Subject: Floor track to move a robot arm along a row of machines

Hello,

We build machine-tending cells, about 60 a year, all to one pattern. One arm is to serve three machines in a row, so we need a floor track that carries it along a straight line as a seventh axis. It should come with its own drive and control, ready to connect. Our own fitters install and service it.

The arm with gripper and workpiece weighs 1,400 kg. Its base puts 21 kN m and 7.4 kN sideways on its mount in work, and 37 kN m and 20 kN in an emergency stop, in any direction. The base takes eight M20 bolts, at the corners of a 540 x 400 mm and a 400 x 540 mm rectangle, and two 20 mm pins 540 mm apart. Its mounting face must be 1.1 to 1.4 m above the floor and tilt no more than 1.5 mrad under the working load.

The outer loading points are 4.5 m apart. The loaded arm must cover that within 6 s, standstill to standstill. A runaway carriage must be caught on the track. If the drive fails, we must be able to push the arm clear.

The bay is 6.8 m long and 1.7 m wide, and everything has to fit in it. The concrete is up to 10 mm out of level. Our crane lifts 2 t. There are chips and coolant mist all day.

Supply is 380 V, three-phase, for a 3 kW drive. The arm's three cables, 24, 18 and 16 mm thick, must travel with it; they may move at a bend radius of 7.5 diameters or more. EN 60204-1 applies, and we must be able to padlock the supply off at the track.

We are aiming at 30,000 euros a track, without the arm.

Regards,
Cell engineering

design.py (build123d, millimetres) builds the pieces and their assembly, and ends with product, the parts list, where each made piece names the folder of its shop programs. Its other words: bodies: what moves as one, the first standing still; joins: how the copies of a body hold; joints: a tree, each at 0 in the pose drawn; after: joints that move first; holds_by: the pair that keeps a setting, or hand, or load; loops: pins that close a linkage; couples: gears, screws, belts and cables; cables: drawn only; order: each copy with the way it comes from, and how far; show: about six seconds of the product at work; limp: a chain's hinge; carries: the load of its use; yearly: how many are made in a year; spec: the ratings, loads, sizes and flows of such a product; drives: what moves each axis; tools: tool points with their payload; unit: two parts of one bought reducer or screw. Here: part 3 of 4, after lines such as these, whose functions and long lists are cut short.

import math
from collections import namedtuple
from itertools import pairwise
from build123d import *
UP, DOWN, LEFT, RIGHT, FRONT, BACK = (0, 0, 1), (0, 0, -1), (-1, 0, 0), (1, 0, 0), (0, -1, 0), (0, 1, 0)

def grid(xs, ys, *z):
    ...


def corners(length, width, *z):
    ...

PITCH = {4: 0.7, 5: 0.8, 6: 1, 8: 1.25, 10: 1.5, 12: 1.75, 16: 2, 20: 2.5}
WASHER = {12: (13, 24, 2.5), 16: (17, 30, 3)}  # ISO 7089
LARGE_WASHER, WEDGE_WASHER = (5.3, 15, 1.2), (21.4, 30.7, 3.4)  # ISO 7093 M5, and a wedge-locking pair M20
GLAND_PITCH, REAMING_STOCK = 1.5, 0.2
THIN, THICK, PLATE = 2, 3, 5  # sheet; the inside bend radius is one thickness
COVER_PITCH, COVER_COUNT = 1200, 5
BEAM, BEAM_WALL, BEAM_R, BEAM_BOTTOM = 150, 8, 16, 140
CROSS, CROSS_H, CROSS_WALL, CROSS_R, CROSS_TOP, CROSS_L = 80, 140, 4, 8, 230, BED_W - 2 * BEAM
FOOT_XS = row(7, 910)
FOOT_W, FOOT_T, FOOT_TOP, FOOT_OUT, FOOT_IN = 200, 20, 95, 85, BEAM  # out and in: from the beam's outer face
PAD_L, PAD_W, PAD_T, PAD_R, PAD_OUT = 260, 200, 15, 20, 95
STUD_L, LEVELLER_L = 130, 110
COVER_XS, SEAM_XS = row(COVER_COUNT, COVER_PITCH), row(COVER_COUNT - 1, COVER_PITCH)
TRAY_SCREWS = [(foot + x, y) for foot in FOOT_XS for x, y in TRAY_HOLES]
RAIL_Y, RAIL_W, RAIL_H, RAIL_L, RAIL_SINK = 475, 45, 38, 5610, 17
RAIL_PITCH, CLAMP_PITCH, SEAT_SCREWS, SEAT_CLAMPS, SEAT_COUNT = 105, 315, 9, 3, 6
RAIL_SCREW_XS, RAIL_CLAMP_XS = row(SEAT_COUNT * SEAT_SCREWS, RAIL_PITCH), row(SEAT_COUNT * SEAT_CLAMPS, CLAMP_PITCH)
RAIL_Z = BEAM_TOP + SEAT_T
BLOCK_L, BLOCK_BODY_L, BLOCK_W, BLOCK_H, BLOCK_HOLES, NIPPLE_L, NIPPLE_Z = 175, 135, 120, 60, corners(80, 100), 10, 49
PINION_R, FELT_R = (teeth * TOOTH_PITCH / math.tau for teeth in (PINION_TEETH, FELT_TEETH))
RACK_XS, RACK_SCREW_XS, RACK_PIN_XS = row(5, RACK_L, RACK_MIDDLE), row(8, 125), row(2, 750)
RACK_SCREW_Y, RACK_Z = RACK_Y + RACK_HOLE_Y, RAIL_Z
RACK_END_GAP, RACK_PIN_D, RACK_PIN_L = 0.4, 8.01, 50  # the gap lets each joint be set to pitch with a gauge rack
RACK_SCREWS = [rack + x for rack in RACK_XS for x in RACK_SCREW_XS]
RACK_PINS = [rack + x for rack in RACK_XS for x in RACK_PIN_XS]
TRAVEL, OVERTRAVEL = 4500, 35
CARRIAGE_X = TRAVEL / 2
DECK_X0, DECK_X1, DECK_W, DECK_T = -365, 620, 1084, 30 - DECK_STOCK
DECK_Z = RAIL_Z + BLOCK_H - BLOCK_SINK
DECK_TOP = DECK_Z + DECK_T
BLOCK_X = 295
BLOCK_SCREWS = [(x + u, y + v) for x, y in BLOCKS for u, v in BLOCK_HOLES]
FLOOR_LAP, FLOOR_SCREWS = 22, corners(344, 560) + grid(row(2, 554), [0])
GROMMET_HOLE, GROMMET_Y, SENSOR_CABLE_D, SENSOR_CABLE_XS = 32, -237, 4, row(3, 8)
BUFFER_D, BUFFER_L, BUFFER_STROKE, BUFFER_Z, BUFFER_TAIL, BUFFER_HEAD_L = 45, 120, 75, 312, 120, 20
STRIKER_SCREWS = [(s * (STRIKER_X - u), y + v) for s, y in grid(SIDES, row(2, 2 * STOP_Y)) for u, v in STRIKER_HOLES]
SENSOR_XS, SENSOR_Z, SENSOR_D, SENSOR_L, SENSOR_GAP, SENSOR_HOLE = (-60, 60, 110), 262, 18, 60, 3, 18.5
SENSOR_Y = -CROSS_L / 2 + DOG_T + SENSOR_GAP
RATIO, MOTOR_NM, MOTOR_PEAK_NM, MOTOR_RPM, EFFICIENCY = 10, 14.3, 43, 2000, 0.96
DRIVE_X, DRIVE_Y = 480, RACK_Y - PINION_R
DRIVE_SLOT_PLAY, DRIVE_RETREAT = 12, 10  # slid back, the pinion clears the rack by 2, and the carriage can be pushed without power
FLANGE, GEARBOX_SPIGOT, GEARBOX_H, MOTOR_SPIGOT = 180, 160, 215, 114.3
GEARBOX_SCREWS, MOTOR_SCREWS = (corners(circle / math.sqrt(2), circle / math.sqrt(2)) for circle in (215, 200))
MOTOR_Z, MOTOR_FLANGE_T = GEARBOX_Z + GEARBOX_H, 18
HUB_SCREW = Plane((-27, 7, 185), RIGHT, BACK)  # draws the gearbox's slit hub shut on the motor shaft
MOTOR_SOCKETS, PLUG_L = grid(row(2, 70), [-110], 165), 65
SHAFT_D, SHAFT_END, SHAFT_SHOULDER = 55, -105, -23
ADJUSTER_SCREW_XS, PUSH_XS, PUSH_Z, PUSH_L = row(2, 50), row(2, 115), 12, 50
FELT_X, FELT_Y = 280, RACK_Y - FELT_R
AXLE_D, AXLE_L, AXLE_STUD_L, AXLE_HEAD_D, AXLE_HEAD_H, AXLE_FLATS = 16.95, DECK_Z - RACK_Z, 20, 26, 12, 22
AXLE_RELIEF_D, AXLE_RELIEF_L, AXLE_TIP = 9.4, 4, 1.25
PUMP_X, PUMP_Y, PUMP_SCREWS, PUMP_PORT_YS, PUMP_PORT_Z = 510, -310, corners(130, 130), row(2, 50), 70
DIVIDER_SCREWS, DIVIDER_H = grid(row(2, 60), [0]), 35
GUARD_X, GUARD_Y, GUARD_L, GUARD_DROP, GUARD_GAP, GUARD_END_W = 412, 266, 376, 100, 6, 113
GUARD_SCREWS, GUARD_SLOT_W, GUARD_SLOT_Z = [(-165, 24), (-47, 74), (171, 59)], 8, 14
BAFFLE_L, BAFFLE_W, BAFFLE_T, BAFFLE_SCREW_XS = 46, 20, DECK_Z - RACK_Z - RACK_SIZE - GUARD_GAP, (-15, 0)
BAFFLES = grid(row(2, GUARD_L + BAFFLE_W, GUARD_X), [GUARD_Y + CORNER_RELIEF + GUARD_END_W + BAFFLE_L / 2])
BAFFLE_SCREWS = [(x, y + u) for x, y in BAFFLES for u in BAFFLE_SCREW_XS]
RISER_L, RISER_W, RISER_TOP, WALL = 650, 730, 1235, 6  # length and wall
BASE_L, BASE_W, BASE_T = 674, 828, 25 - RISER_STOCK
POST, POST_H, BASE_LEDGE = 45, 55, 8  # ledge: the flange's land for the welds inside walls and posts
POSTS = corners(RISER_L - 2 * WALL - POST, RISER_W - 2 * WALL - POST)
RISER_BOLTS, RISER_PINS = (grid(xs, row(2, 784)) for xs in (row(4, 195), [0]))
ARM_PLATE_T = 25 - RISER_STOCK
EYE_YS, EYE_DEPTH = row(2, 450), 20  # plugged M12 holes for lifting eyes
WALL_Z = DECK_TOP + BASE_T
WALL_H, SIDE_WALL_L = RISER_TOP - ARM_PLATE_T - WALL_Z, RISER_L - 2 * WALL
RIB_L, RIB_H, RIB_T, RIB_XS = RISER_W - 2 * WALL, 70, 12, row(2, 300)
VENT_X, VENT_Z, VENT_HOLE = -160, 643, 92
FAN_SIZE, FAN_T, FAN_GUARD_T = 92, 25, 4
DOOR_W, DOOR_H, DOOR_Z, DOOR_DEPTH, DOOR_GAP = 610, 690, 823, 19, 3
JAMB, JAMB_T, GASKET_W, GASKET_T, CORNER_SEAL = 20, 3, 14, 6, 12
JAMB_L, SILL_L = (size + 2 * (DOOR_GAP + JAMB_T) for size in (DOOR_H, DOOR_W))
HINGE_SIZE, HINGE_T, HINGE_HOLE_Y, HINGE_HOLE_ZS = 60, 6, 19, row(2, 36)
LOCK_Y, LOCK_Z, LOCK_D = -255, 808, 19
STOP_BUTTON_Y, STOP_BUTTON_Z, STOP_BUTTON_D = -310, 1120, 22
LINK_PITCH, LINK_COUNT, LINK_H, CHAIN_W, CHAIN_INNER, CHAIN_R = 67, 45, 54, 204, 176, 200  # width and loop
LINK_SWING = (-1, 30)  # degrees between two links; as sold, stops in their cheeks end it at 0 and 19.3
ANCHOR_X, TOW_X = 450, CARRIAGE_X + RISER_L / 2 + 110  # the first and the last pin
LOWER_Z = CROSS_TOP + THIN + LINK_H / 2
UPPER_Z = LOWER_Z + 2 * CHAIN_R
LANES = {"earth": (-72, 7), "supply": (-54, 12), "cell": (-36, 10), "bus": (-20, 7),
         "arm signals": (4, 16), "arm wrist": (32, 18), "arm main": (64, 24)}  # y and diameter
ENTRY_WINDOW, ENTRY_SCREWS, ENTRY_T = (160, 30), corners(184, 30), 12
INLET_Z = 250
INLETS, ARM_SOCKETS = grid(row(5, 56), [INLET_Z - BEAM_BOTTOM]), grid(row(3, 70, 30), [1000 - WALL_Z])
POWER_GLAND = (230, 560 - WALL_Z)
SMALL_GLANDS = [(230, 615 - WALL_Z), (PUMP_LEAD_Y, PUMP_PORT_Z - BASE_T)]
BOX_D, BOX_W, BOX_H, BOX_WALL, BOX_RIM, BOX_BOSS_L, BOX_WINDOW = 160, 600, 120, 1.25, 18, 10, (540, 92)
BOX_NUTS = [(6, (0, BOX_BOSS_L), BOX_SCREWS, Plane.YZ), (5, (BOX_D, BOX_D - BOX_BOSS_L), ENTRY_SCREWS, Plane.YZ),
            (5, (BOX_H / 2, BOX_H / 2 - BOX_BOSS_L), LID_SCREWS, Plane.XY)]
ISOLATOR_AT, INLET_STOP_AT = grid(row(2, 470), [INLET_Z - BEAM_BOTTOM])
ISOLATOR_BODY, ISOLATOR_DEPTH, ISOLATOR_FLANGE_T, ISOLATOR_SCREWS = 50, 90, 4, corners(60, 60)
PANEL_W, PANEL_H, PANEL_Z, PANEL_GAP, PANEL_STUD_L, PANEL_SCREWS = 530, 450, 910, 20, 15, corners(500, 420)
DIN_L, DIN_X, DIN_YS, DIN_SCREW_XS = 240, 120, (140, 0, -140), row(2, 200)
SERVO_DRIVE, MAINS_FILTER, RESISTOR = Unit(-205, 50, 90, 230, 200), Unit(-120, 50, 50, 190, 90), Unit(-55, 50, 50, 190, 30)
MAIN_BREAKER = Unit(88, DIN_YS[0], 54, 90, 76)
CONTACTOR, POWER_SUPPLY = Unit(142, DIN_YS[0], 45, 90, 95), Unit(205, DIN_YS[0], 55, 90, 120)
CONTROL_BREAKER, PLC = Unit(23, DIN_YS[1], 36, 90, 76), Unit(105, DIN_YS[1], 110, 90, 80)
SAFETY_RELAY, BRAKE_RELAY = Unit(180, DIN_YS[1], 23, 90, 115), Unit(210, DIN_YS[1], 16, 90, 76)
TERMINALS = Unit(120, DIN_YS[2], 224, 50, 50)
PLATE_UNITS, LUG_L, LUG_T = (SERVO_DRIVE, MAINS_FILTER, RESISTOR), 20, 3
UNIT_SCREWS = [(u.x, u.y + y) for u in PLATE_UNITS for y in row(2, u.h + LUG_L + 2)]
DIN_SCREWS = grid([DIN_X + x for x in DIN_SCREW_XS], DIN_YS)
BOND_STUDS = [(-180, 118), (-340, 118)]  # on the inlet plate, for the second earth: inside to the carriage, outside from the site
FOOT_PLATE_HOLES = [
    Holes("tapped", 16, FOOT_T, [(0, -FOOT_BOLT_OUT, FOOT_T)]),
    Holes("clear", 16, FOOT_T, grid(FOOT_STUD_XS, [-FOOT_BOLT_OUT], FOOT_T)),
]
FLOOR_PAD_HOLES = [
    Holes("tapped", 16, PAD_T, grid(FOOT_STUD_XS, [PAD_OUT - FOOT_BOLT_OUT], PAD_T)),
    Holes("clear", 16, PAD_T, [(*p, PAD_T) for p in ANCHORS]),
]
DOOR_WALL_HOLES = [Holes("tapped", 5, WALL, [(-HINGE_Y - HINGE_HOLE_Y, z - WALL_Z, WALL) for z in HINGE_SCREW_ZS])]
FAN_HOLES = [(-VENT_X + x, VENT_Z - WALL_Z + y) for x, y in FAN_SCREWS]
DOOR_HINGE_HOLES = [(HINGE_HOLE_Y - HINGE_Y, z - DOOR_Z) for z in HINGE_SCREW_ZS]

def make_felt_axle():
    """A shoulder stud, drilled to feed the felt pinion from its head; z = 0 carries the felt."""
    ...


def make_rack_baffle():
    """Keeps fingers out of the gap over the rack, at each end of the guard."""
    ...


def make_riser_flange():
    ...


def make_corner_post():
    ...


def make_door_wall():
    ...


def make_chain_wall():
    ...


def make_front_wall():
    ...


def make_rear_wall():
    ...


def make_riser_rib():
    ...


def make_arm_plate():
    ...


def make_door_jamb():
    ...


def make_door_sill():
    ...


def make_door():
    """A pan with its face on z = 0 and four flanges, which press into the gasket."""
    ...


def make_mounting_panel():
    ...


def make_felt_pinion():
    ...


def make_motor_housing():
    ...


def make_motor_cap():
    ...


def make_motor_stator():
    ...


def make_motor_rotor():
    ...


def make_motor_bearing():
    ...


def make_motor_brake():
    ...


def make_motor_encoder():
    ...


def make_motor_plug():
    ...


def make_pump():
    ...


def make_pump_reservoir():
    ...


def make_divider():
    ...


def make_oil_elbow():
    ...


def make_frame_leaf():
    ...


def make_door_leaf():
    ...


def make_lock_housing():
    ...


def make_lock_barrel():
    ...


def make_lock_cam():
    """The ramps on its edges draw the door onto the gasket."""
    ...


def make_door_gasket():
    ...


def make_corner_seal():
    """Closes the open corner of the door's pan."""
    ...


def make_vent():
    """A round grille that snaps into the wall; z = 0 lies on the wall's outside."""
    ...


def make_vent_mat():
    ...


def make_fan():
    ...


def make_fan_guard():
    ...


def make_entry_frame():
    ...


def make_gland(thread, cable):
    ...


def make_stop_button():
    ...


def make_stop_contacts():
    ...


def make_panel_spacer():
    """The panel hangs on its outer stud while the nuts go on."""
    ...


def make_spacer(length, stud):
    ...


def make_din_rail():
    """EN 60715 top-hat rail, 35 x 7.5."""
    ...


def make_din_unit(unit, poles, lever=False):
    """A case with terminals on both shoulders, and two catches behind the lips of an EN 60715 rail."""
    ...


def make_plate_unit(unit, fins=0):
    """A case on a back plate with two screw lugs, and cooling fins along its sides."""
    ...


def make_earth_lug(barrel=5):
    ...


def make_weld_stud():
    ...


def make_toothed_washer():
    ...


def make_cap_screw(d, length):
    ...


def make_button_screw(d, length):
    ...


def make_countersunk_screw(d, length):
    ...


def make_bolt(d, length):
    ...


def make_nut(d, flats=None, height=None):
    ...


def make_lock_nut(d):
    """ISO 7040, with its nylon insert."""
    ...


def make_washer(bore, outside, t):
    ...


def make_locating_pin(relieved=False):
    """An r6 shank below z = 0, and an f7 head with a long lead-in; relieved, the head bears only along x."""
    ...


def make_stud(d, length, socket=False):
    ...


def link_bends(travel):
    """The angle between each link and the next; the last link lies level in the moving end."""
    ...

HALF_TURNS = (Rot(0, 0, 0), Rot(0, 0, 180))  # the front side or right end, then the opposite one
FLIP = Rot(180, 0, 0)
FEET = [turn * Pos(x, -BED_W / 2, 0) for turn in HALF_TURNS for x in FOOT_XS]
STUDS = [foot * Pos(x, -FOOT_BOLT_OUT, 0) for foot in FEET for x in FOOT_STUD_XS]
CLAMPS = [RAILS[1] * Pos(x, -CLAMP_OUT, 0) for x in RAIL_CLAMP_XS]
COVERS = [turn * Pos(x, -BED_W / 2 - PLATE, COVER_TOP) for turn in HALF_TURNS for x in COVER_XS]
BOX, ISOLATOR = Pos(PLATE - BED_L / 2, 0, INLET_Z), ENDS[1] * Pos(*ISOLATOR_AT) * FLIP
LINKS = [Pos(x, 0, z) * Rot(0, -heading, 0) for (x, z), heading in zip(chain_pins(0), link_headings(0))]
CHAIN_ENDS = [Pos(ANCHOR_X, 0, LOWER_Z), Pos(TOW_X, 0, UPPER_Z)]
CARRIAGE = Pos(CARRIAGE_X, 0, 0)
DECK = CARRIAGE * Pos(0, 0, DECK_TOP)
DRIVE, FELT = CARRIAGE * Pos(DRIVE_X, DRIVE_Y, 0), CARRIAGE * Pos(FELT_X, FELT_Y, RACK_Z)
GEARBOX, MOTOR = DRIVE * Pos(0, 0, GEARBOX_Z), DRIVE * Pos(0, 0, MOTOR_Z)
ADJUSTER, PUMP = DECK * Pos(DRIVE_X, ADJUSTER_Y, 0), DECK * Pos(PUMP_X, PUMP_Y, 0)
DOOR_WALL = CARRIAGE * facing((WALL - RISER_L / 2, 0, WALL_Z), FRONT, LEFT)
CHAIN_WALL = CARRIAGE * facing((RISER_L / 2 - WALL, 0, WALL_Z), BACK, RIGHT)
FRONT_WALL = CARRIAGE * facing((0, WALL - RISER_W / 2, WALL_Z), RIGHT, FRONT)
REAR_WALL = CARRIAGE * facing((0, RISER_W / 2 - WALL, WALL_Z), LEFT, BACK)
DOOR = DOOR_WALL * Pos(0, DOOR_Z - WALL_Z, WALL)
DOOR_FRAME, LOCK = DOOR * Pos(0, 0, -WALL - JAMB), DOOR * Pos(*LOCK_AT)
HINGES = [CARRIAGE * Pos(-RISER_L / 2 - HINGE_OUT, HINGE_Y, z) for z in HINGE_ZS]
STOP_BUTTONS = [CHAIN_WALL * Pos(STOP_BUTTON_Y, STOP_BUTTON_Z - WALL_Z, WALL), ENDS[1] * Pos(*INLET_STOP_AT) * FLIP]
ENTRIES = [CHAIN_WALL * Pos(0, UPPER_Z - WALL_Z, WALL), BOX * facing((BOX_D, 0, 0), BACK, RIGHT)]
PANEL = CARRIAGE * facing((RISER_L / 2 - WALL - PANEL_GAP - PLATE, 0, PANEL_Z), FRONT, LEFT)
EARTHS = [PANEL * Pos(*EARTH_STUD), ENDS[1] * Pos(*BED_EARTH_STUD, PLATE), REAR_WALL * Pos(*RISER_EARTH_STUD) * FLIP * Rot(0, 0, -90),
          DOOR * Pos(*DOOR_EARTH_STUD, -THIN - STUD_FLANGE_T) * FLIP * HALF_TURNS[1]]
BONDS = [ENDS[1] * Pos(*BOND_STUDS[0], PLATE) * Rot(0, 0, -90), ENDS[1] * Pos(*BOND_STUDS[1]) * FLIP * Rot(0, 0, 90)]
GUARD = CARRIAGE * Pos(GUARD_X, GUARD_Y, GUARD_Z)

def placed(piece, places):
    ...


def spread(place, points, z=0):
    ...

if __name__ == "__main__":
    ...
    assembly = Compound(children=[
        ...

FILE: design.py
        *placed(make_spacer(GUARD_DROP, 8), [GUARD * Pos(*p, THIN + GUARD_DROP) * FLIP for p in GUARD_SCREWS]),  # Guard spacer
        *placed(make_button_screw(6, 10), [GUARD * Pos(*p) * FLIP for p in GUARD_SCREWS]),  # Guard screw
        *placed(make_rack_baffle(), [CARRIAGE * Pos(*p, DECK_Z) * FLIP * Rot(0, 0, -90) for p in BAFFLES]),  # Rack baffle

        *placed(make_countersunk_screw(5, 20), [CARRIAGE * Pos(*p, DECK_Z - BAFFLE_T) * FLIP for p in BAFFLE_SCREWS]),  # Baffle screw
        MOTOR * make_motor_housing(),  # Motor housing-1
        MOTOR * Pos(0, 0, 30) * make_motor_stator(),  # Motor stator-1
        MOTOR * make_motor_rotor(),  # Motor rotor-1
        *placed(make_motor_bearing(), [MOTOR * Pos(0, 0, z) for z in (5, 187)]),  # Motor bearing
        MOTOR * Pos(0, 0, 210) * make_motor_brake(),  # Motor brake-1
        MOTOR * Pos(0, 0, 256) * make_motor_encoder(),  # Motor encoder-1
        MOTOR * Pos(0, 0, 210) * make_motor_cap(),  # Motor cap-1
        *placed(make_cap_screw(12, 40), spread(MOTOR, MOTOR_SCREWS, MOTOR_FLANGE_T)),  # Motor screw
        *placed(make_motor_plug(), [MOTOR * Pos(*socket) for socket in MOTOR_SOCKETS]),  # Motor plug

        FELT * make_felt_axle(),  # Felt axle-1
        FELT * make_felt_pinion(),  # Felt pinion-1
        FELT * Pos(0, 0, -AXLE_HEAD_H) * make_oil_elbow(),  # Oil elbow-1
        PUMP * make_pump(),  # Pump-1
        PUMP * Pos(0, 0, 130) * make_pump_reservoir(),  # Pump reservoir-1
        *placed(make_cap_screw(8, 20), spread(PUMP, PUMP_SCREWS, 10)),  # Pump screw
        DECK * FLIP * make_divider(),  # Divider-1
        *placed(make_cap_screw(5, 45), spread(DECK, DIVIDER_SCREWS, THIN)),  # Divider screw
        *placed(make_lock_nut(5), spread(DECK * FLIP, DIVIDER_SCREWS, DIVIDER_H)),  # Divider nut

        DECK * make_riser_flange(),  # Riser flange-1
        *placed(make_corner_post(), [DECK * Pos(*p, BASE_T + POST_H / 2) * Rot(0, 90, 0) for p in POSTS]),  # Corner post
        DOOR_WALL * make_door_wall(),  # Door wall-1
        CHAIN_WALL * make_chain_wall(),  # Chain wall-1
        FRONT_WALL * make_front_wall(),  # Front wall-1
        REAR_WALL * make_rear_wall(),  # Rear wall-1
        *placed(make_riser_rib(), [CARRIAGE * Pos(x, 0, WALL_Z + WALL_H) * Rot(0, 0, 90) for x in RIB_XS]),  # Riser rib
        CARRIAGE * Pos(0, 0, WALL_Z + WALL_H) * make_arm_plate(),  # Arm plate-1
        *placed(make_stud(12, 12, socket=True), [wall * Pos(y, WALL_H + ARM_PLATE_T / 2, WALL) for wall in (DOOR_WALL, CHAIN_WALL) for y in EYE_YS]),  # Eye plug
        DECK * Pos(*RISER_PINS[1]) * make_locating_pin(),  # Riser pin-1
        DECK * Pos(*RISER_PINS[0]) * make_locating_pin(relieved=True),  # Diamond pin-1
        *placed(make_washer(*WASHER[16]), spread(DECK, RISER_BOLTS, BASE_T)),  # Riser washer
        *placed(make_bolt(16, 50), spread(DECK, RISER_BOLTS, BASE_T + WASHER[16][2])),  # Riser bolt
        *placed(make_door_jamb(), [DOOR_FRAME * turn * Rot(0, 0, 90) * Pos(0, -SILL_L / 2) for turn in HALF_TURNS]),  # Door jamb
        *placed(make_door_sill(), [DOOR_FRAME * turn * Pos(0, -JAMB_L / 2) for turn in HALF_TURNS]),  # Door sill
        DOOR_FRAME * Pos(0, 0, JAMB_T) * make_door_gasket(),  # Door gasket-1
        DOOR * make_door(),  # Door-1
        *placed(make_corner_seal(), spread(DOOR, corners(DOOR_W - 2 * THIN - CORNER_SEAL, DOOR_H - 2 * THIN - CORNER_SEAL))),  # Corner seal
        *placed(make_frame_leaf(), HINGES),  # Frame leaf
        *placed(make_door_leaf(), HINGES),  # Door leaf
        *placed(make_countersunk_screw(5, 12), [DOOR_WALL * Pos(x, y, z + HINGE_T) for x, y, z in DOOR_WALL_HOLES[0].points]),  # Frame screw
        *placed(make_countersunk_screw(5, 16), spread(DOOR, DOOR_HINGE_HOLES, HINGE_T)),  # Door screw
        *placed(make_lock_nut(5), [DOOR * Pos(*p, -THIN) * FLIP for p in DOOR_HINGE_HOLES]),  # Door nut
        LOCK * make_lock_housing(),  # Lock housing-1
        LOCK * make_lock_barrel(),  # Lock barrel-1
        LOCK * Pos(0, 0, -THIN) * FLIP * make_nut(LOCK_D, 24, 5),  # Lock nut-1
        LOCK * Pos(0, 0, -WALL - JAMB) * make_lock_cam(),  # Lock cam-1
        LOCK * Pos(0, 0, -WALL - JAMB - 3) * FLIP * make_washer(*LARGE_WASHER),  # Cam washer-1
        LOCK * Pos(0, 0, -WALL - JAMB - 3 - LARGE_WASHER[2]) * FLIP * make_button_screw(5, 8),  # Lock screw-1
        FRONT_WALL * Pos(VENT_X, VENT_Z - WALL_Z, WALL) * make_vent(),  # Vent-1
        FRONT_WALL * Pos(VENT_X, VENT_Z - WALL_Z, WALL) * make_vent_mat(),  # Vent mat-1
        REAR_WALL * Pos(-VENT_X, VENT_Z - WALL_Z) * FLIP * make_fan(),  # Fan-1
        REAR_WALL * Pos(-VENT_X, VENT_Z - WALL_Z, -FAN_T) * FLIP * make_fan_guard(),  # Fan guard-1
        *placed(make_cap_screw(4, 35), [REAR_WALL * Pos(*p, -FAN_T - FAN_GUARD_T) * FLIP for p in FAN_HOLES]),  # Fan screw
        *placed(make_entry_frame(), ENTRIES),  # Entry frame
        *placed(make_cap_screw(5, 20), [entry * Pos(*p, ENTRY_T) for entry in ENTRIES for p in ENTRY_SCREWS]),  # Entry screw
        CHAIN_WALL * Pos(*POWER_GLAND, WALL) * make_gland(25, 14),  # Large gland-1
        *placed(make_gland(16, 8), spread(CHAIN_WALL, SMALL_GLANDS, WALL)),  # Small gland
        *placed(make_stop_button(), STOP_BUTTONS),  # Stop button
        *placed(make_stop_contacts(), [button * Pos(0, 0, -t) for button, t in zip(STOP_BUTTONS, (WALL, PLATE))]),  # Stop contacts

        PANEL * Pos(0, 0, -PLATE) * make_mounting_panel(),  # Mounting panel-1
        *placed(make_panel_spacer(), spread(PANEL, PANEL_SCREWS, -PLATE - PANEL_GAP)),  # Panel spacer
        *placed(make_lock_nut(6), spread(PANEL, PANEL_SCREWS)),  # Panel nut
        *placed(make_din_rail(), spread(PANEL, grid([DIN_X], DIN_YS))),  # DIN rail
        *placed(make_button_screw(5, 8), spread(PANEL, DIN_SCREWS, 1)),  # DIN screw
        PANEL * Pos(*SERVO_DRIVE[:2]) * make_plate_unit(SERVO_DRIVE, fins=7),  # Servo drive-1
        PANEL * Pos(*MAINS_FILTER[:2]) * make_plate_unit(MAINS_FILTER),  # Mains filter-1
        PANEL * Pos(*RESISTOR[:2]) * make_plate_unit(RESISTOR, fins=2),  # Braking resistor-1
        *placed(make_cap_screw(5, 8), spread(PANEL, UNIT_SCREWS, LUG_T)),  # Unit screw
        PANEL * Pos(*MAIN_BREAKER[:2]) * make_din_unit(MAIN_BREAKER, 3, lever=True),  # Main breaker-1
        PANEL * Pos(*CONTACTOR[:2]) * make_din_unit(CONTACTOR, 4),  # Contactor-1
        PANEL * Pos(*POWER_SUPPLY[:2]) * make_din_unit(POWER_SUPPLY, 4),  # Power supply-1
        PANEL * Pos(*CONTROL_BREAKER[:2]) * make_din_unit(CONTROL_BREAKER, 2, lever=True),  # Control breaker-1
        PANEL * Pos(*PLC[:2]) * make_din_unit(PLC, 14),  # PLC-1
        PANEL * Pos(*SAFETY_RELAY[:2]) * make_din_unit(SAFETY_RELAY, 3),  # Safety relay-1
        PANEL * Pos(*BRAKE_RELAY[:2]) * make_din_unit(BRAKE_RELAY, 2),  # Brake relay-1
        PANEL * Pos(*TERMINALS[:2]) * make_din_unit(TERMINALS, 32),  # Terminals-1
        *placed(make_earth_lug(), EARTHS),  # Earth lug
        *placed(make_earth_lug(barrel=8), BONDS),  # Bond lug
        *placed(make_toothed_washer(), [earth * Pos(0, 0, 1) for earth in EARTHS + BONDS]),  # Earth washer
        *placed(make_cap_screw(5, 8), [earth * Pos(0, 0, 1.6) for earth in EARTHS[:3] + BONDS]),  # Earth screw
        EARTHS[3] * make_weld_stud(),  # Door stud-1
        EARTHS[3] * Pos(0, 0, 1.6) * make_nut(5),  # Earth nut-1
    ])


# ---------------------------------------------------------------- Cables and lubricant lines
def route(body, points, radius, place=Location()):
    """Points and directions along straight runs through the given corners, each rounded to the radius."""
    points = [(place * Pos(*p)).position for p in points]
    ways = [(b - a).normalized() for a, b in zip(points, points[1:])]
    through = [(points[0], ways[0])]
    for corner, before, after in zip(points[1:], ways, ways[1:]):
        tangent = radius * math.tan(math.radians(before.get_angle(after)) / 2)
        through += [(corner - before * tangent, before), (corner + after * tangent, after)]
    return [[body, list(point), list(way)] for point, way in [*through, (points[-1], ways[-1])]]


def lead(d, colour, *points, place=CARRIAGE):
    return {"d": d, "finish": f"{colour} plastic", "through": route("carriage", points, 4 * d, place)}


def wire(d, colour, depth, *points):
    """A wire on the control panel, at one distance from its face."""
    return lead(d, colour, *[(x, y, depth) for x, y in points], place=PANEL)


def box_lead(d, colour, *points):
    return {"d": d, "finish": f"{colour} plastic", "through": route("bed", points, 4 * d, BOX)}


def from_inlet(inlet, lane, z=0):
    """Inside the terminal box, from the back of a connector to a lane of the entry frame."""
    return [(INSERT_X, INLETS[inlet][0], z), (INSERT_X + 22, INLETS[inlet][0], z), (BOX_D - 27, LANES[lane][0], 0)]


def chain_cable(lane, colour, in_box, *inside):
    """Out of the terminal box, along the tray, through every link and on inside the riser."""
    y, d = LANES[lane]
    back, lying = BOX.position.X + BOX_D, CROSS_TOP + THIN + d / 2 + 0.5
    fixed = [*[BOX.position + p for p in in_box], (back + 120, y, INLET_Z), (back + 260, y, lying),
             (ANCHOR_X - 280, y, lying), (ANCHOR_X - 130, y, LOWER_Z), (ANCHOR_X - 40, y, LOWER_Z)]
    moving = [route(f"link {k}", [(LINK_PITCH / 2, y, 0), (LINK_PITCH, y, 0)], 0, link)[0] for k, link in enumerate(LINKS, 1)]
    carried = route("carriage", [(TOW_X - CARRIAGE_X - 40, y, UPPER_Z), (inside[0][0], y, UPPER_Z), *inside], 4 * d, CARRIAGE)
    return {"d": d, "finish": f"{colour} plastic", "through": route("bed", fixed, 3.5 * d) + moving + carried}


def terminal_cable(lane, colour, in_box):
    return chain_cable(lane, colour, in_box, (TERMINAL_X, LANES[lane][0], TERMINAL_Z))


def bus_cable():
    x, level, (across, up) = PANEL_X - 60, PANEL_Z + LOW_LANE - 15, bottom(PLC, 30)
    return chain_cable("bus", "green", from_inlet(1, "bus", -16), (x, LANES["bus"][0], level), (x, -across, level), (x, -across, PANEL_Z + up))


def arm_cable(lane, inlet, socket):
    x, z = -ARM_SOCKETS[socket][0], WALL_Z + ARM_SOCKETS[socket][1]
    return chain_cable(lane, "black", from_inlet(inlet, lane), (x, LANES[lane][0], z), (x, RISER_W / 2 - 20, z))


def motor_cable(socket, d, colour, gland, depth):
    x, y, z = Vector(DRIVE_X, DRIVE_Y, MOTOR_Z - PLUG_L) + Vector(MOTOR_SOCKETS[socket])
    level, rise = WALL_Z + gland[1], PANEL_X - depth
    return lead(d, colour, (x, y, z), (x, y, level), (rise, y, level), (rise, y, PANEL_Z + bottom(SERVO_DRIVE)[1]))


def sensor_cable(k):
    x, hole_x, y, level = SENSOR_XS[k], SENSOR_CABLE_XS[k], GROMMET_Y, 520 - 10 * k
    return lead(SENSOR_CABLE_D, "yellow", (x, SENSOR_Y + SENSOR_L, SENSOR_Z), (x, -290, SENSOR_Z), (hole_x, y, 310), (hole_x, y, level),
                (180, -120 - 14 * k, level), (TERMINAL_X, -120 - 14 * k, level), (TERMINAL_X, -120 - 14 * k, TERMINAL_Z))


def fan_lead(colour, offset):
    x, y, z, level = offset - 70, offset - 90, VENT_Z + offset, 490
    return lead(2, colour, (VENT_X + FAN_SIZE / 2, 346, z), (x, 346, z), (x, 320, level), (x, y, level), (TERMINAL_X, y, level),
                (TERMINAL_X, y, TERMINAL_Z))


def block_line(sx, sy):
    under = RAIL_Z + NIPPLE_Z
    points = [(10, 42, OUTLET_LEVEL), (10, 150, OUTLET_LEVEL), (40, 220, under), (165, 280, under), (165, RAIL_Y, under),
              (BLOCK_X - BLOCK_L / 2 - NIPPLE_L, RAIL_Y, under)]
    return lead(4, "white", *[(sx * x, sy * y, z) for x, y, z in points])


def earth_wire(earth, body, terminal_y, *points):
    """From a ring terminal to its own earth terminal on the panel."""
    x, level = TERMINAL_X + 14, points[-1][2]
    first = route(body, [(20, 0, 3), (36, 0, 3), (44, 0, 28)], 12, EARTHS[earth])
    rest = route("carriage", [*points, (x, points[-1][1], level), (x, terminal_y, level), (x, terminal_y, TERMINAL_Z)], 12, CARRIAGE)
    return {"d": 3, "finish": "green plastic", "through": first + rest}


def top(unit, offset=0):
    return unit.x + offset, unit.y + unit.h / 2


def bottom(unit, offset=0):
    return unit.x + offset, unit.y - unit.h / 2


def jumper(d, colour, depth, start, lane, end):
    """Two terminals that face the same lane between the rows."""
    return wire(d, colour, depth, start, (start[0], lane), (end[0], lane), end)


def riser_wire(d, colour, depth, start, first_lane, column, last_lane, end):
    """Two terminals on different lanes, by way of a column beside the rows."""
    return wire(d, colour, depth, start, (start[0], first_lane), (column, first_lane), (column, last_lane), (end[0], last_lane), end)


PANEL_X = PANEL.position.X - CARRIAGE_X
TERMINAL_X, TERMINAL_Z = PANEL_X - 26, PANEL_Z + bottom(TERMINALS)[1]
HIGH_LANE, MID_LANE, LOW_LANE, LEFT_COLUMN, RIGHT_COLUMN = 210, 70, -90, -14, 256
PUMP_LEVEL, OUTLET_LEVEL, ELBOW_LEVEL = DECK_TOP + PUMP_PORT_Z, DECK_TOP - 20, RACK_Z - AXLE_HEAD_H - 12
HOSE_LEVEL = DECK_Z - 26
INSERT_X, ISOLATOR_SIDE = 20 - PLATE, ISOLATOR_AT[0] + ISOLATOR_BODY / 2
BOND_Y, BOND_Z = BOND_STUDS[0][0], BEAM_BOTTOM + BOND_STUDS[0][1] - INLET_Z - 20


# ---------------------------------------------------------------- Order of assembly
def every(name, last, first=1):
    return [f"{name}-{k}" for k in range(first, last + 1)]


def put(name, count=1, way=UP, travel=150, first=1):
    return {"put": every(name, first + count - 1, first), "from": way, "travel": travel}


def unit(copies, way=UP, travel=150):
    return {"put": copies, "from": way, "travel": travel}


def group(name, steps, way=UP, travel=300):
    return [{"group": name, "steps": steps}, {"put": [f"@{name}"], "from": way, "travel": travel}]


def copies_in(steps):
    found = [copies_in(step["steps"]) if "group" in step else step["put"] for step in steps]
    return [copy for copies in found for copy in copies if not copy.startswith("@")]


FOOT_COUNT, PER_SIDE = len(FEET), len(FOOT_XS)
GEARBOX_PARTS = ["Gearbox housing-1", "Gearbox output-1", "Gearbox input-1", *every("Output bearing", 2)]
MOTOR_PARTS = ["Motor housing-1", "Motor stator-1", "Motor rotor-1", *every("Motor bearing", 2), "Motor brake-1", "Motor encoder-1", "Motor cap-1"]
EARTH_PARTS = ("Earth lug", "Earth washer", "Earth screw")
CAM_PARTS = ["Lock cam-1", "Cam washer-1", "Lock screw-1"]
DIN_UNITS = {"Main breaker": 1, "Contactor": 1, "Power supply": 1, "Control breaker": 2, "PLC": 2, "Safety relay": 2,
             "Brake relay": 2, "Terminals": 3}

BED_STEPS = [
    put("Floor pad", FOOT_COUNT), put("Foot stud", len(STUDS)), put("Support nut", len(STUDS)),
    *group("bed", [
        put("Front beam"), put("Cross member", PER_SIDE, BACK), put("Rear beam", 1, BACK),
        put("Beam cap", 2, RIGHT), put("Beam cap", 2, LEFT, first=3),
        put("Front seat", SEAT_COUNT), put("Rear seat", SEAT_COUNT), put("Rack seat", len(RACK_XS)),
        put("Foot gusset", 2 * FOOT_COUNT, DOWN), put("Foot web", FOOT_COUNT, DOWN), put("Foot plate", FOOT_COUNT, DOWN),
        put("Stop plate", 4), put("Stop gusset", 8), put("Levelling nut", FOOT_COUNT), put("Levelling bolt", FOOT_COUNT),
    ]),
    put("Foot washer", len(STUDS)), put("Foot nut", len(STUDS)),
    put("Rail", first=2), put("Rail clamp", len(CLAMPS)), put("Clamp screw", len(CLAMPS)),
    put("Rail screw", len(RAIL_SCREW_XS), first=len(RAIL_SCREW_XS) + 1),
    put("Rail"), put("Rail screw", len(RAIL_SCREW_XS)), put("Rail strip", 2),  # the front rail is gauged from the master, screw by screw
    # Each rack is pushed against the rib, set to its neighbour with a gauge rack and screwed down; only then are its pin holes drilled and reamed
    *[put("Rack", first=k) for k in range(len(RACK_XS), 0, -1)], put("Rack screw", len(RACK_SCREWS)), put("Rack pin", len(RACK_PINS)),
    put("Switch dog", 2, BACK), put("Dog screw", 4, BACK),
    *[unit([f"Buffer-{k}", f"Buffer rod-{k}"], way) for k, way in enumerate((LEFT, LEFT, RIGHT, RIGHT), 1)],
    put("Buffer screw", 8, LEFT), put("Buffer screw", 8, RIGHT, first=9),
    put("End tray"), put("Middle tray"), put("Chain tray"), put("Loop tray"), put("Tray screw", len(TRAY_SCREWS)),
    put("Chain fixed end"), put("Chain screw", 4), put("Chain nut", 4, DOWN, 100),
]
RISER_STEPS = [
    put("Arm plate"), put("Riser rib", 2, DOWN), put("Front wall", 1, FRONT), put("Rear wall", 1, BACK),
    *group("door frame", [put("Door wall"), put("Door jamb", 2, RIGHT), put("Door sill", 2, RIGHT)], LEFT),
    put("Chain wall", 1, RIGHT), *group("riser foot", [put("Riser flange"), put("Corner post", len(POSTS))], DOWN),
    put("Eye plug", 2, LEFT), put("Eye plug", 2, RIGHT, first=3),
    unit(["Vent-1", "Vent mat-1"], FRONT), put("Fan", 1, FRONT), put("Fan guard", 1, FRONT), put("Fan screw", 4, FRONT),
    put("Connector", 2, BACK, first=5), put("Connector screw", 8, BACK, first=17),
    put("Power connector", 1, BACK, first=2), put("Connector screw", 4, BACK, first=29), *[put(name, 1, FRONT, first=3) for name in EARTH_PARTS],
    put("Entry frame", 1, RIGHT), put("Entry screw", 4, RIGHT), put("Large gland", 1, RIGHT, 30), put("Small gland", 2, RIGHT, 30),
    put("Stop button", 1, RIGHT), {"put": ["Stop contacts-1"], "path": [[-40, 0, 0], [0, 150, -150], [-800, 0, 0]]},
    put("Panel spacer", 4, LEFT),
    *group("panel", [
        put("Mounting panel"), put("DIN rail", 3, LEFT), put("DIN screw", len(DIN_SCREWS), LEFT),
        *[put(name, 1, LEFT) for name in ("Servo drive", "Mains filter", "Braking resistor")], put("Unit screw", len(UNIT_SCREWS), LEFT),
        *[put(name, 1, LEFT) for name in (*DIN_UNITS, *EARTH_PARTS)],
    ], LEFT, 800),
    put("Panel nut", 4, LEFT), put("Door gasket", 1, LEFT),
    *group("door", [
        put("Door"), put("Door stud", 1, RIGHT), put("Corner seal", 4, RIGHT),
        unit(["Frame leaf-1", "Door leaf-1"], LEFT), unit(["Frame leaf-2", "Door leaf-2"], LEFT),
        put("Door screw", 4, LEFT), put("Door nut", 4, RIGHT), unit(["Lock housing-1", "Lock barrel-1"], LEFT), put("Lock nut", 1, RIGHT),
        put("Earth lug", 1, RIGHT, first=4), put("Earth washer", 1, RIGHT, first=4), put("Earth nut", 1, RIGHT),
    ], LEFT),
    put("Frame screw", 4, LEFT),
    *[{"put": [copy], "path": [[100, 0, 0], [0, 0, -550]]} for copy in CAM_PARTS],
]
CARRIAGE_STEPS = [
    put("Guide block", 2, RIGHT, 1200), put("Guide block", 2, RIGHT, 600, first=3),
    {"group": "deck", "steps": [
        put("Carriage plate"), put("Striker", 4, DOWN), put("Striker screw", len(STRIKER_SCREWS)),
        put("Sensor bracket", 1, DOWN), put("Bracket screw", 3, DOWN),
        put("Sensor", 3, BACK), put("Sensor nut", 3, FRONT), put("Sensor nut", 3, BACK, first=4),
        put("Felt pinion", 1, DOWN), put("Felt axle", 1, DOWN), put("Oil elbow", 1, DOWN),
        put("Guard spacer", 3, DOWN), put("Pinion guard", 1, DOWN), put("Guard screw", 3, DOWN),
        put("Rack baffle", 2, DOWN), put("Baffle screw", 4, DOWN),
    ]},
    {"put": ["@deck"], "path": [[0, 0, 30], [0, -8, 0], [0, 0, 300]]},
    put("Block screw", len(BLOCK_SCREWS)),
    {"group": "drive", "steps": [
        put("Drive plate"), unit(GEARBOX_PARTS), put("Gearbox screw", 4, DOWN), put("Pinion spacer", 1, DOWN), put("Pinion key", 1, RIGHT),
        put("Pinion", 1, DOWN), put("Pinion washer", 1, DOWN), put("Wedge washer", 1, DOWN), put("Pinion bolt", 1, DOWN),
    ]},
    {"put": ["@drive"], "path": [[0, -DRIVE_RETREAT, 0], [0, 0, 300]]},
    put("Drive washer", 4), put("Drive screw", 4), unit(MOTOR_PARTS), put("Motor screw", 4), put("Hub screw", 1, BACK), put("Motor plug", 2, DOWN, 40),
    *group("adjuster", [put("Adjuster block"), put("Push nut", 2, FRONT), put("Push screw", 2, FRONT)], FRONT, 100), put("Adjuster screw", 2),
    *group("floor", [put("Floor plate"), put("Grommet"), put("Divider", 1, DOWN), put("Divider screw", 2), put("Divider nut", 2, DOWN)]),
    put("Floor screw", len(FLOOR_SCREWS)), put("Riser pin"), put("Diamond pin"),
    *group("riser", RISER_STEPS, UP, 700), put("Riser washer", len(RISER_BOLTS)), put("Riser bolt", len(RISER_BOLTS)),
    unit(["Pump-1", "Pump reservoir-1"]), put("Pump screw", 4),
    put("Tow bracket", 1, RIGHT), put("Tow screw", 3, RIGHT),
    put("Chain moving end", 1, RIGHT), put("Chain screw", 4, first=5), put("Chain nut", 4, DOWN, 60, first=5),
]
CLOSING_STEPS = [
    # The chain comes ready linked and snaps into its end brackets; it is listed link by link
    *[{"put": [link], "in_place": "opened"} for link in every("Chain link", LINK_COUNT)],
    *group("inlet", [
        put("Inlet plate"), *[put(name, 1, RIGHT, first=2) for name in EARTH_PARTS],
        put("Bond lug", 1, RIGHT), put("Earth washer", 1, RIGHT, first=5), put("Earth screw", 1, RIGHT, first=4),
        put("Bond lug", 1, LEFT, first=2), put("Earth washer", 1, LEFT, first=6), put("Earth screw", 1, LEFT, first=5),
        unit(["Isolator-1", "Isolator handle-1"], LEFT), put("Isolator screw", 4, LEFT),
        put("Stop button", 1, LEFT, first=2), put("Stop contacts", 1, RIGHT, first=2),
        unit(["Terminal box-1", "Terminal lid-1"], RIGHT), put("Box screw", 4, LEFT),
        put("Entry frame", 1, RIGHT, first=2), put("Entry screw", 4, RIGHT, first=5),
    ], LEFT),
    put("End plate", 1, RIGHT), put("End screw", 8, RIGHT), put("End screw", 8, LEFT, first=9),
    put("Connector", 4, LEFT), put("Connector screw", 16, LEFT),
    put("Power connector", 1, LEFT), put("Connector screw", 4, LEFT, first=25), put("Lid screw", 4),
    put("Edge cover", COVER_COUNT, FRONT), put("Edge cover", COVER_COUNT, BACK, first=COVER_COUNT + 1),
    put("Cover washer", 3 * COVER_COUNT, FRONT), put("Cover washer", 3 * COVER_COUNT, BACK, first=3 * COVER_COUNT + 1),
    put("Cover screw", 3 * COVER_COUNT, FRONT), put("Cover screw", 3 * COVER_COUNT, BACK, first=3 * COVER_COUNT + 1),
    put("Cover splice", len(SEAM_XS), BACK), put("Cover splice", len(SEAM_XS), FRONT, first=len(SEAM_XS) + 1),
    put("Splice screw", 2 * len(COVERS)),
]

# ---------------------------------------------------------------- Joins
# MAG welds; stick electrode in the groove between rear seats and rack seats, and one stud weld on the door
BEAMS = ("Front beam-1", "Rear beam-1")
SIDE_WALLS, END_WALLS = ("Front wall-1", "Rear wall-1"), ("Door wall-1", "Chain wall-1")
WELDS = [
    *grid(every("Cross member", PER_SIDE), BEAMS),
    *zip(every("Beam cap", 4), (BEAMS[1], BEAMS[0], BEAMS[0], BEAMS[1])),
    *grid(every("Front seat", SEAT_COUNT), BEAMS[:1]), *grid(every("Rear seat", SEAT_COUNT) + every("Rack seat", len(RACK_XS)), BEAMS[1:]),
    *[(f"Foot gusset-{k + 1}", other) for k in range(2 * FOOT_COUNT) for other in (BEAMS[k // FOOT_COUNT], f"Foot plate-{k // 2 + 1}")],
    *[(f"Foot web-{k + 1}", other) for k in range(FOOT_COUNT) for other in (BEAMS[k // PER_SIDE], f"Foot plate-{k + 1}")],
    *zip(every("Foot plate", FOOT_COUNT), every("Cross member", PER_SIDE) + every("Cross member", PER_SIDE)[::-1]),
    *[(f"Stop plate-{k + 1}", f"Cross member-{PER_SIDE if k < 2 else 1}") for k in range(4)],
    *[(f"Stop gusset-{k + 1}", other) for k in range(8) for other in (f"Stop plate-{k // 2 + 1}", f"Cross member-{PER_SIDE if k < 4 else 1}")],
    *grid(SIDE_WALLS + END_WALLS, ("Riser flange-1", "Arm plate-1")), *grid(SIDE_WALLS, END_WALLS),
    # The posts' feet, and the walls' feet beside them, are bevelled and welded through; the toes round the riser's corners are ground smooth
    *[(post, other) for post, walls in zip(every("Corner post", len(POSTS)), grid(END_WALLS, SIDE_WALLS)) for other in (*walls, "Riser flange-1")],
    *grid(every("Riser rib", 2), (*SIDE_WALLS, "Arm plate-1")),
    *grid(every("Door jamb", 2) + every("Door sill", 2), ["Door wall-1"]), ("Door stud-1", "Door-1"),
]
# The racks' m6 dowels are a light drive fit in H7: they carry shear only and stand on a step. The riser's pins are a press fit
PRESSED = [*[(f"Rack pin-{k + 1}", f"Rack seat-{k // 2 + 1}") for k in range(len(RACK_PINS))], *grid(("Riser pin-1", "Diamond pin-1"), ["Carriage plate-1"])]
TURNING = {
    "pinion": ["Gearbox output-1", "Pinion key-1", "Pinion spacer-1", "Pinion-1", "Pinion washer-1", "Wedge washer-1", "Pinion bolt-1"],
    "rotor": ["Motor rotor-1", "Gearbox input-1", "Hub screw-1"],
    "felt": ["Felt pinion-1"],
    "door": ["Door-1", *every("Door leaf", 2), *every("Door screw", 4), *every("Door nut", 4), "Lock housing-1", "Lock nut-1",
             *every("Corner seal", 4), "Door stud-1", "Earth lug-4", "Earth washer-4", "Earth nut-1"],
    "lock": ["Lock barrel-1", *CAM_PARTS],
    "isolator": ["Isolator handle-1"],
}


FRAME_RATE, RAMP_SECONDS = 12, 1.1


def run(start, end, seconds):
    speed, rest, steps = (end - start) / (seconds - RAMP_SECONDS), link_bends(0), []
    for frame in range(1, round(seconds * FRAME_RATE) + 1):
        t = frame / FRAME_RATE
        starting, braking = max(RAMP_SECONDS - t, 0), max(t - seconds + RAMP_SECONDS, 0)
        travel = round(start + speed * (t - RAMP_SECONDS / 2 + (starting**2 - braking**2) / (2 * RAMP_SECONDS)), 1)
        chain = {f"chain {k}": round(now - drawn, 4) for k, (now, drawn) in enumerate(zip(link_bends(travel), rest), 1)}
        steps.append({"move": {"travel": travel, **chain}, "seconds": 1 / FRAME_RATE, "steady": True})
    return steps


# ---------------------------------------------------------------- Parts list
S235, DC01, FREE_CUTTING = "mild steel S235", "steel DC01", "free-cutting steel 11SMnPb30"
WHITE, BLACKENED, ZINC = "#eceef2 paint", "blackened steel", "zinc steel"
MADE = {
    (S235, WHITE): ["Front beam", "Rear beam", "Cross member", "Beam cap", "Foot plate", "Foot gusset", "Foot web", "Stop plate", "Stop gusset",
                    "Edge cover", "Cover splice", "End plate", "Inlet plate", "Carriage plate", "Riser flange", "Door wall", "Chain wall", "Front wall",
                    "Rear wall", "Corner post", "Riser rib", "Arm plate", "Door jamb", "Door sill"],
    ("structural steel S355", WHITE): ["Front seat", "Rear seat", "Rack seat"],
    (DC01, WHITE): ["End tray", "Middle tray", "Chain tray", "Loop tray", "Door", "Tow bracket", "Sensor bracket",
                    "Floor plate", "Pinion guard"],
    (S235, BLACKENED): ["Floor pad", "Switch dog", "Striker", "Drive plate", "Adjuster block", "Rack baffle"],
    (FREE_CUTTING, BLACKENED): ["Rail clamp", "Pinion spacer", "Pinion washer", "Felt axle"],
    (S235, ZINC): ["Mounting panel"],
}

# Threads on the carriage that have no lock nut or lock washer are set with thread locker, which is not among the joins
# Studs and hexagon bolts are of class 8.8, socket cap screws of class 12.9
FASTENERS = {
    f"ROD M16x{STUD_L}": ["Foot stud"], f"ISO4017 M16x{LEVELLER_L}": ["Levelling bolt"], "ISO4017 M16x50": ["Riser bolt"],
    "ISO4017 M20x50": ["Pinion bolt"], f"ISO4017 M10x{PUSH_L}": ["Push screw"], "ISO4026 M12x12": ["Eye plug"],
    "ISO4032 M16": ["Foot nut", "Support nut", "Levelling nut"], "ISO4032 M10": ["Push nut"], "ISO4032 M5": ["Earth nut"],
    "ISO7040 M6": ["Chain nut", "Panel nut"], "ISO7040 M5": ["Door nut", "Divider nut"],
    "ISO7089 M16": ["Foot washer", "Riser washer"], "ISO7089 M12": ["Drive washer"],
    "ISO4762 M12x45": ["Drive screw", "Rail screw", "Gearbox screw"], "ISO4762 M12x40": ["Motor screw"],
    "ISO4762 M12x30": ["Striker screw"], "ISO4762 M12x25": ["Block screw"], "ISO4762 M10x45": ["Adjuster screw"],
    "ISO4762 M8x50": ["Rack screw"], "ISO4762 M8x20": ["Pump screw", "Hub screw", "Buffer screw"], "ISO4762 M6x20": ["Chain screw"],
    "ISO4762 M6x12": ["Bracket screw", "Floor screw"], "ISO4762 M5x45": ["Divider screw"], "ISO4762 M5x20": ["Entry screw"],
    "ISO4762 M5x8": ["Unit screw", "Earth screw"], "ISO4762 M4x35": ["Fan screw"], "ISO4762 M4x10": ["Connector screw", "Isolator screw"],
    "ISO7380 M8x16": ["End screw"], "ISO7380 M6x16": ["Box screw"], "ISO7380 M6x10": ["Tow screw", "Guard screw"],
    "ISO7380 M5x16": ["Cover screw"], "ISO7380 M5x10": ["Lid screw"], "ISO7380 M5x8": ["Tray screw", "DIN screw", "Lock screw"], "ISO10642 M6x16": ["Clamp screw"],
    "ISO10642 M5x20": ["Baffle screw"], "ISO10642 M5x16": ["Door screw", "Dog screw"], "ISO10642 M5x12": ["Frame screw"],
}
BUFFER_UNIT = f"hydraulic shock absorber {BUFFER_D} with square flange, stroke {BUFFER_STROKE}, 1130 J, spring return"
BOX_UNIT = f"sheet steel terminal box {BOX_W} x {BOX_D} x {BOX_H} with lid and seals, IP 54"
ISOLATOR_UNIT = "three-pole rotary isolating switch 400 V 32 A with padlockable handle"
GEARBOX_UNIT = "planetary gearbox size 180, 10:1, keyed 55 shaft on taper roller bearings"
MOTOR_UNIT = "AC servo motor 380 V 3 kW, 14.3 N m, 2000 rpm, with 24 V holding brake and multi-turn absolute encoder"
RACK_UNIT = "helical rack set module 4, hardened and ground: five racks of 1000, pinion of 25 teeth and its oiling pinion"
CHAIN_UNIT = f"cable chain 35 x 175, pitch 67, R{CHAIN_R}, with separators, end brackets and cable clamps"
PUMP_UNIT = "timed lubrication pump 24 V 30 W with 2 l reservoir"
HINGE_UNIT, LOCK_UNIT, VENT_UNIT = "surface hinge 60 x 60", "quarter-turn cabinet lock", "snap-in round air grille 92 with dust mat"


def bought(name, material, finish, grams, *threads):
    return {"bought": name, "material": material, "finish": finish, "grams": grams, **({"threads": list(threads)} if threads else {})}


def thread(male, d, zs, at=(0, 0), pitch=None):
    return {"male": male, "d": d, "pitch": pitch or PITCH[d], "from": [*at, zs[0]], "to": [*at, zs[1]]}


pieces = {
    **{name: {"folder": name.lower().replace(" ", "_"), "material": material, "finish": finish}
       for (material, finish), names in MADE.items() for name in names},
    **{name: {"bought": size, "finish": BLACKENED} for size, names in FASTENERS.items() for name in names},
    "Splice screw": {"bought": "ISO7380 M5x10", "finish": ZINC},
    **{name: bought("large washer ISO 7093 M5", S235, ZINC, 1.5) for name in ("Cover washer", "Cam washer")},
    "Wedge washer": bought("wedge-locking washer pair M20", "steel C45", ZINC, 10),
    "Rail": bought(f"profile roller guide rail size 45 x {RAIL_L}, hardened and ground", "bearing steel 100Cr6", "steel", 58400),
    "Rail strip": bought("self-adhesive rail cover strip 26 x 0.3", "stainless steel 304", "stainless steel", 340),
    "Guide block": bought("long flanged roller block size 45, C 116 kN, C0 230 kN, preloaded, with wipers", "bearing steel 100Cr6", "steel", 4000,
                          *[thread(False, 12, (BLOCK_H, 42), p) for p in BLOCK_HOLES]),
    "Rack": bought(RACK_UNIT, "steel C45", BLACKENED, 10400),
    "Pinion": bought(RACK_UNIT, "case-hardening steel 16MnCr5", "steel", 2850),
    "Pinion key": bought("parallel key DIN 6885 A 16 x 10 x 56", "steel C45", "steel", 66),
    "Felt pinion": bought(RACK_UNIT, "felt", "#d9d2bd plastic", 140),
    "Rack pin": bought(f"dowel pin with pulling thread ISO 8735 8 m6 x {RACK_PIN_L}", "bearing steel 100Cr6", "steel", 18),
    "Riser pin": bought("locating dowel 12, hardened and ground, round head with lead-in", "bearing steel 100Cr6", "steel", 28),
    "Diamond pin": bought("locating dowel 12, hardened and ground, relieved head with lead-in", "bearing steel 100Cr6", "steel", 24),
    "Buffer": bought(BUFFER_UNIT, "steel C45", BLACKENED, 1550),
    "Buffer rod": bought(BUFFER_UNIT, "hardened shaft steel", "chrome", 290),
    "Gearbox housing": bought(GEARBOX_UNIT, "alloy steel 42CrMo4", "dark grey paint", 18000,
                              *[thread(False, 12, (0, 24), p) for p in GEARBOX_SCREWS],
                              *[thread(False, 12, (GEARBOX_H, GEARBOX_H - 28), p) for p in MOTOR_SCREWS]),
    "Gearbox output": bought(GEARBOX_UNIT, "alloy steel 42CrMo4", "steel", 8000, thread(False, 20, (SHAFT_END, SHAFT_END + 42))),
    "Gearbox input": bought(GEARBOX_UNIT, "alloy steel 42CrMo4", "steel", 1800,
                            {**thread(False, 8, (0, 0)), "from": HUB_SCREW.offset(-8).origin, "to": HUB_SCREW.offset(-24).origin}),
    "Output bearing": bought(GEARBOX_UNIT, "bearing steel 100Cr6", "steel", 1600),
    "Motor housing": bought(MOTOR_UNIT, "aluminium A380", "black paint", 4200, *[thread(True, 23, (165, 150), s[:2], 1) for s in MOTOR_SOCKETS]),
    "Motor stator": bought(MOTOR_UNIT, "electrical steel M270-35A", "copper", 8500),
    "Motor rotor": bought(MOTOR_UNIT, "steel C45", "steel", 6500),
    "Motor bearing": bought(MOTOR_UNIT, "bearing steel 100Cr6", "steel", 370),
    "Motor brake": bought(MOTOR_UNIT, "steel C45", ZINC, 2800),
    "Motor encoder": bought(MOTOR_UNIT, "aluminium 6061-T6", "aluminium", 150),
    "Motor cap": bought(MOTOR_UNIT, "aluminium A380", "black paint", 550),
    "Motor plug": bought("keyed M23 servo plug 630 V 30 A", "zinc", "chrome", 110, thread(False, 23, (0, -16), pitch=1)),
    "Pump": bought(PUMP_UNIT, "PA6-GF30", "black plastic", 2900),
    "Pump reservoir": bought(PUMP_UNIT, "PA6", "#d8c27a plastic", 1900),
    "Divider": bought("progressive lubricant divider, five outlets", FREE_CUTTING, ZINC, 1100),
    "Oil elbow": bought("swivel elbow fitting M6 for 4 mm tube", "brass C360", "brass", 14, thread(True, 6, (0, 6))),
    "Grommet": bought("sealing grommet 32 for three cables of 4", "rubber NBR", "black rubber", 7),
    "Sensor": bought("inductive proximity sensor M18, 24 V PNP, 5 mm", "brass C360", "chrome", 60, thread(True, SENSOR_D, (0, SENSOR_L), pitch=1)),
    "Sensor nut": bought("thin nut M18 x 1", "brass C360", "chrome", 8, thread(False, SENSOR_D, (0, 4), pitch=1)),
    "Chain link": bought(CHAIN_UNIT, "PA6-GF30", "black plastic", 196),
    "Chain fixed end": bought(CHAIN_UNIT, "PA6-GF30", "black plastic", 330),
    "Chain moving end": bought(CHAIN_UNIT, "PA6-GF30", "black plastic", 330),
    # The inserts have 10 poles for the supply, stop and bus modules for the cell, 18 poles for the arm's wrist, 42 for its signals
    # and 9 for its main axes; all are drawn alike
    "Connector": bought("heavy-duty bulkhead connector size 10 B, 500 V 16 A, keyed", "aluminium A380", "grey paint", 190),
    "Power connector": bought("heavy-duty bulkhead connector size 10 B, 690 V 40 A, keyed", "aluminium A380", "grey paint", 230),
    "Terminal box": bought(BOX_UNIT, DC01, "light grey paint", 2500,
                           *[{**thread(False, d, span), "from": plane.from_local_coords((*p, span[0])), "to": plane.from_local_coords((*p, span[1]))}
                             for d, span, points, plane in BOX_NUTS for p in points]),
    "Terminal lid": bought(BOX_UNIT, DC01, "light grey paint", 940),
    "Entry frame": bought("split cable entry frame with seven gripping grommets", "PA6-GF30", "black plastic", 140),
    "Large gland": bought("cable gland M25 x 1.5", "PA6", "black plastic", 18, thread(True, 25, (0, -8), pitch=GLAND_PITCH)),
    "Small gland": bought("cable gland M16 x 1.5", "PA6", "black plastic", 8, thread(True, 16, (0, -8), pitch=GLAND_PITCH)),
    "Frame leaf": bought(HINGE_UNIT, "zinc", "black paint", 100),
    "Door leaf": bought(HINGE_UNIT, "zinc", "black paint", 75),
    "Lock housing": bought(LOCK_UNIT, "zinc", "chrome", 75, thread(True, LOCK_D, (0, -22), pitch=1)),
    "Lock barrel": bought(LOCK_UNIT, "zinc", "black paint", 28, thread(False, 5, (-WALL - JAMB - 3, -WALL - JAMB + 8))),
    "Lock nut": bought("thin nut M19 x 1", S235, ZINC, 9, thread(False, LOCK_D, (0, 5), pitch=1)),
    "Lock cam": bought("lock tongue 48 with square 8", DC01, ZINC, 25),
    "Door gasket": bought(f"self-adhesive NBR foam strip {GASKET_W} x {GASKET_T}", "foam", "black rubber", 25),
    "Corner seal": bought("self-adhesive NBR foam block 12 x 12 x 17", "foam", "black rubber", 0.4),
    "Door stud": bought("weld stud ISO 13918 PT M5 x 10", S235, "copper", 2, thread(True, 5, (0, 10))),
    "Vent": bought(VENT_UNIT, "PA6", "black plastic", 28),
    "Vent mat": bought(VENT_UNIT, "foam", "black rubber", 2),
    "Fan": bought("fan 92 x 25, 24 V 3 W", "PBT-GF30", "black plastic", 95),
    "Fan guard": bought("finger guard 92 x 92", "PA6", "black plastic", 22),
    "Stop button": bought("emergency stop mushroom head 40", "PA6", "red plastic", 40, thread(True, STOP_BUTTON_D, (0, -18), pitch=1)),
    "Stop contacts": bought("emergency stop switch block, four break contacts 24 V 3 A", "PA6", "yellow plastic", 45,
                            thread(False, STOP_BUTTON_D, (0, -14), pitch=1)),
    "Panel spacer": bought("hexagon spacer M6 x 20, male at both ends", FREE_CUTTING, ZINC, 17,
                           thread(True, 6, (0, -WALL)), thread(True, 6, (PANEL_GAP, PANEL_GAP + PANEL_STUD_L))),
    "Guard spacer": bought(f"hexagon spacer M6 x {GUARD_DROP}, male and female", FREE_CUTTING, ZINC, 67,
                           thread(True, 6, (0, -8)), thread(False, 6, (GUARD_DROP, GUARD_DROP - 12))),
    "DIN rail": bought(f"top-hat rail EN 60715 35 x 7.5 x {DIN_L}", DC01, ZINC, 85),
    "Servo drive": bought("servo amplifier 380 V 3 kW, 12 A, 30 A peak, with safe torque off", "PC-ABS V0", "dark grey plastic", 3200),
    "Mains filter": bought("three-phase EMC suppressor 480 V 16 A", "aluminium 5052-H32", "aluminium", 900),
    "Braking resistor": bought("braking resistor 50 ohm 300 W with thermal cut-out", "aluminium 6063-T6", "aluminium", 600),
    "Isolator": bought(ISOLATOR_UNIT, "PA6 V0", "yellow plastic", 250),
    "Isolator handle": bought(ISOLATOR_UNIT, "PA6 V0", "red plastic", 35),
    "Main breaker": bought("three-pole circuit breaker 400 V C 16 A", "PA6 V0", "light grey plastic", 350),
    "Control breaker": bought("two-pole circuit breaker 400 V C 2 A", "PA6 V0", "light grey plastic", 230),
    "Contactor": bought("contactor 400 V 18 A, coil 24 V", "PA6 V0", "grey plastic", 490),
    "Power supply": bought("power supply 380 V to 24 V 5 A", "aluminium 5052-H32", "aluminium", 650),
    "PLC": bought("compact PLC 24 V, 14 inputs, 10 relay outputs 2 A, fieldbus", "PC-ABS V0", "dark grey plastic", 420),
    "Safety relay": bought("two-channel safety relay 24 V with delayed contacts", "PA6 V0", "yellow plastic", 210),
    "Brake relay": bought("interface relay 24 V 8 A with diode", "PA6 V0", "blue plastic", 70),
    "Earth lug": bought("ring terminal M5 for 2.5 mm2", "copper", ZINC, 3),
    "Bond lug": bought("ring terminal M5 for 10 mm2", "copper", ZINC, 6),
    "Earth washer": bought("toothed lock washer DIN 6797 A 5.3", "spring steel", ZINC, 0.2),
    "Terminals": bought("terminal block strip, 32 ways, 800 V 32 A, with a partition between 380 V and 24 V", "PA6 V0", "grey plastic", 320),
}
pieces["Foot plate"]["threads"] = [thread(False, 16, (0, FOOT_T), p[:2]) for p in FOOT_PLATE_HOLES[0].points]
pieces["Floor pad"]["threads"] = [thread(False, 16, (0, PAD_T), p[:2]) for p in FLOOR_PAD_HOLES[0].points]
pieces["Felt axle"]["threads"] = [thread(True, 12, (AXLE_L + AXLE_RELIEF_L, AXLE_L + AXLE_STUD_L))]
pieces["Carriage plate"]["threads"] = [thread(False, 12, (0, DECK_T), (FELT_X, FELT_Y))]

THRUST = RATIO * EFFICIENCY * 1000 / PINION_R  # N at the rack for each N m of the motor
PAYLOAD_KG = 1400

product = {
    "name": "Robot seventh-axis linear track",
    "yearly": 60,
    "pieces": pieces,
    "bodies": {
        "bed": [],
        "carriage": [copy for copy in copies_in(CARRIAGE_STEPS) if not any(copy in body for body in TURNING.values())],
        **TURNING,
        **{f"link {k}": [f"Chain link-{k}"] for k in range(1, LINK_COUNT + 1)},
    },
    "joins": [
        *[[*pair, "weld"] for pair in WELDS],
        *[[*pair, "press"] for pair in PRESSED],
        *[[*pair, "glue"] for pair in zip(every("Rail strip", 2), every("Rail", 2))],
        *[["Door gasket-1", side, "glue"] for side in every("Door jamb", 2) + every("Door sill", 2)],
        *[[f"{name}-1", f"DIN rail-{rail}", "snap"] for name, rail in DIN_UNITS.items()],
        *[[seal, "Door-1", "glue"] for seal in every("Corner seal", 4)],
        ["Vent-1", "Front wall-1", "snap"],
        ["Gearbox input-1", "Motor rotor-1", "clamp"],
    ],
    "joints": [
        # The range is the controller's; the sensors trip 10 beyond it, and the buffers meet at OVERTRAVEL. The cell's fence guards the run.
        {"name": "travel", "type": "slide", "on": "bed", "moves": "carriage", "at": [CARRIAGE_X, 0, DECK_Z], "axis": RIGHT, "range": [-TRAVEL, 0]},
        {"name": "pinion", "type": "hinge", "on": "carriage", "moves": "pinion", "at": GEARBOX.position, "axis": UP},
        {"name": "rotor", "type": "hinge", "on": "carriage", "moves": "rotor", "at": MOTOR.position, "axis": UP},
        {"name": "felt", "type": "hinge", "on": "carriage", "moves": "felt", "at": FELT.position, "axis": UP},
        {"name": "door", "type": "hinge", "on": "carriage", "moves": "door", "at": HINGES[0].position, "axis": DOWN, "range": [0, 180],
         "after": {"lock": 90}, "holds_by": "hand"},
        {"name": "lock", "type": "hinge", "on": "door", "moves": "lock", "at": LOCK.position, "axis": RIGHT, "range": [0, 90],
         "holds_by": ["Lock barrel-1", "Lock housing-1"]},
        {"name": "isolator", "type": "hinge", "on": "bed", "moves": "isolator", "at": ISOLATOR.position, "axis": LEFT, "range": [0, 90],
         "holds_by": ["Isolator handle-1", "Isolator-1"]},
        *[{"name": f"chain {k}", "type": "hinge", "on": f"link {k + 1}" if k < LINK_COUNT else "carriage", "moves": f"link {k}",
           "at": (link * Pos(LINK_PITCH, 0, 0)).position, "axis": BACK, "range": [limit - bend for limit in LINK_SWING], "limp": True}
          for k, (link, bend) in enumerate(zip(LINKS, link_bends(0)), 1)][::-1],
    ],
    "loops": [{"between": ["link 1", "bed"], "at": CHAIN_ENDS[0].position, "axis": BACK}],
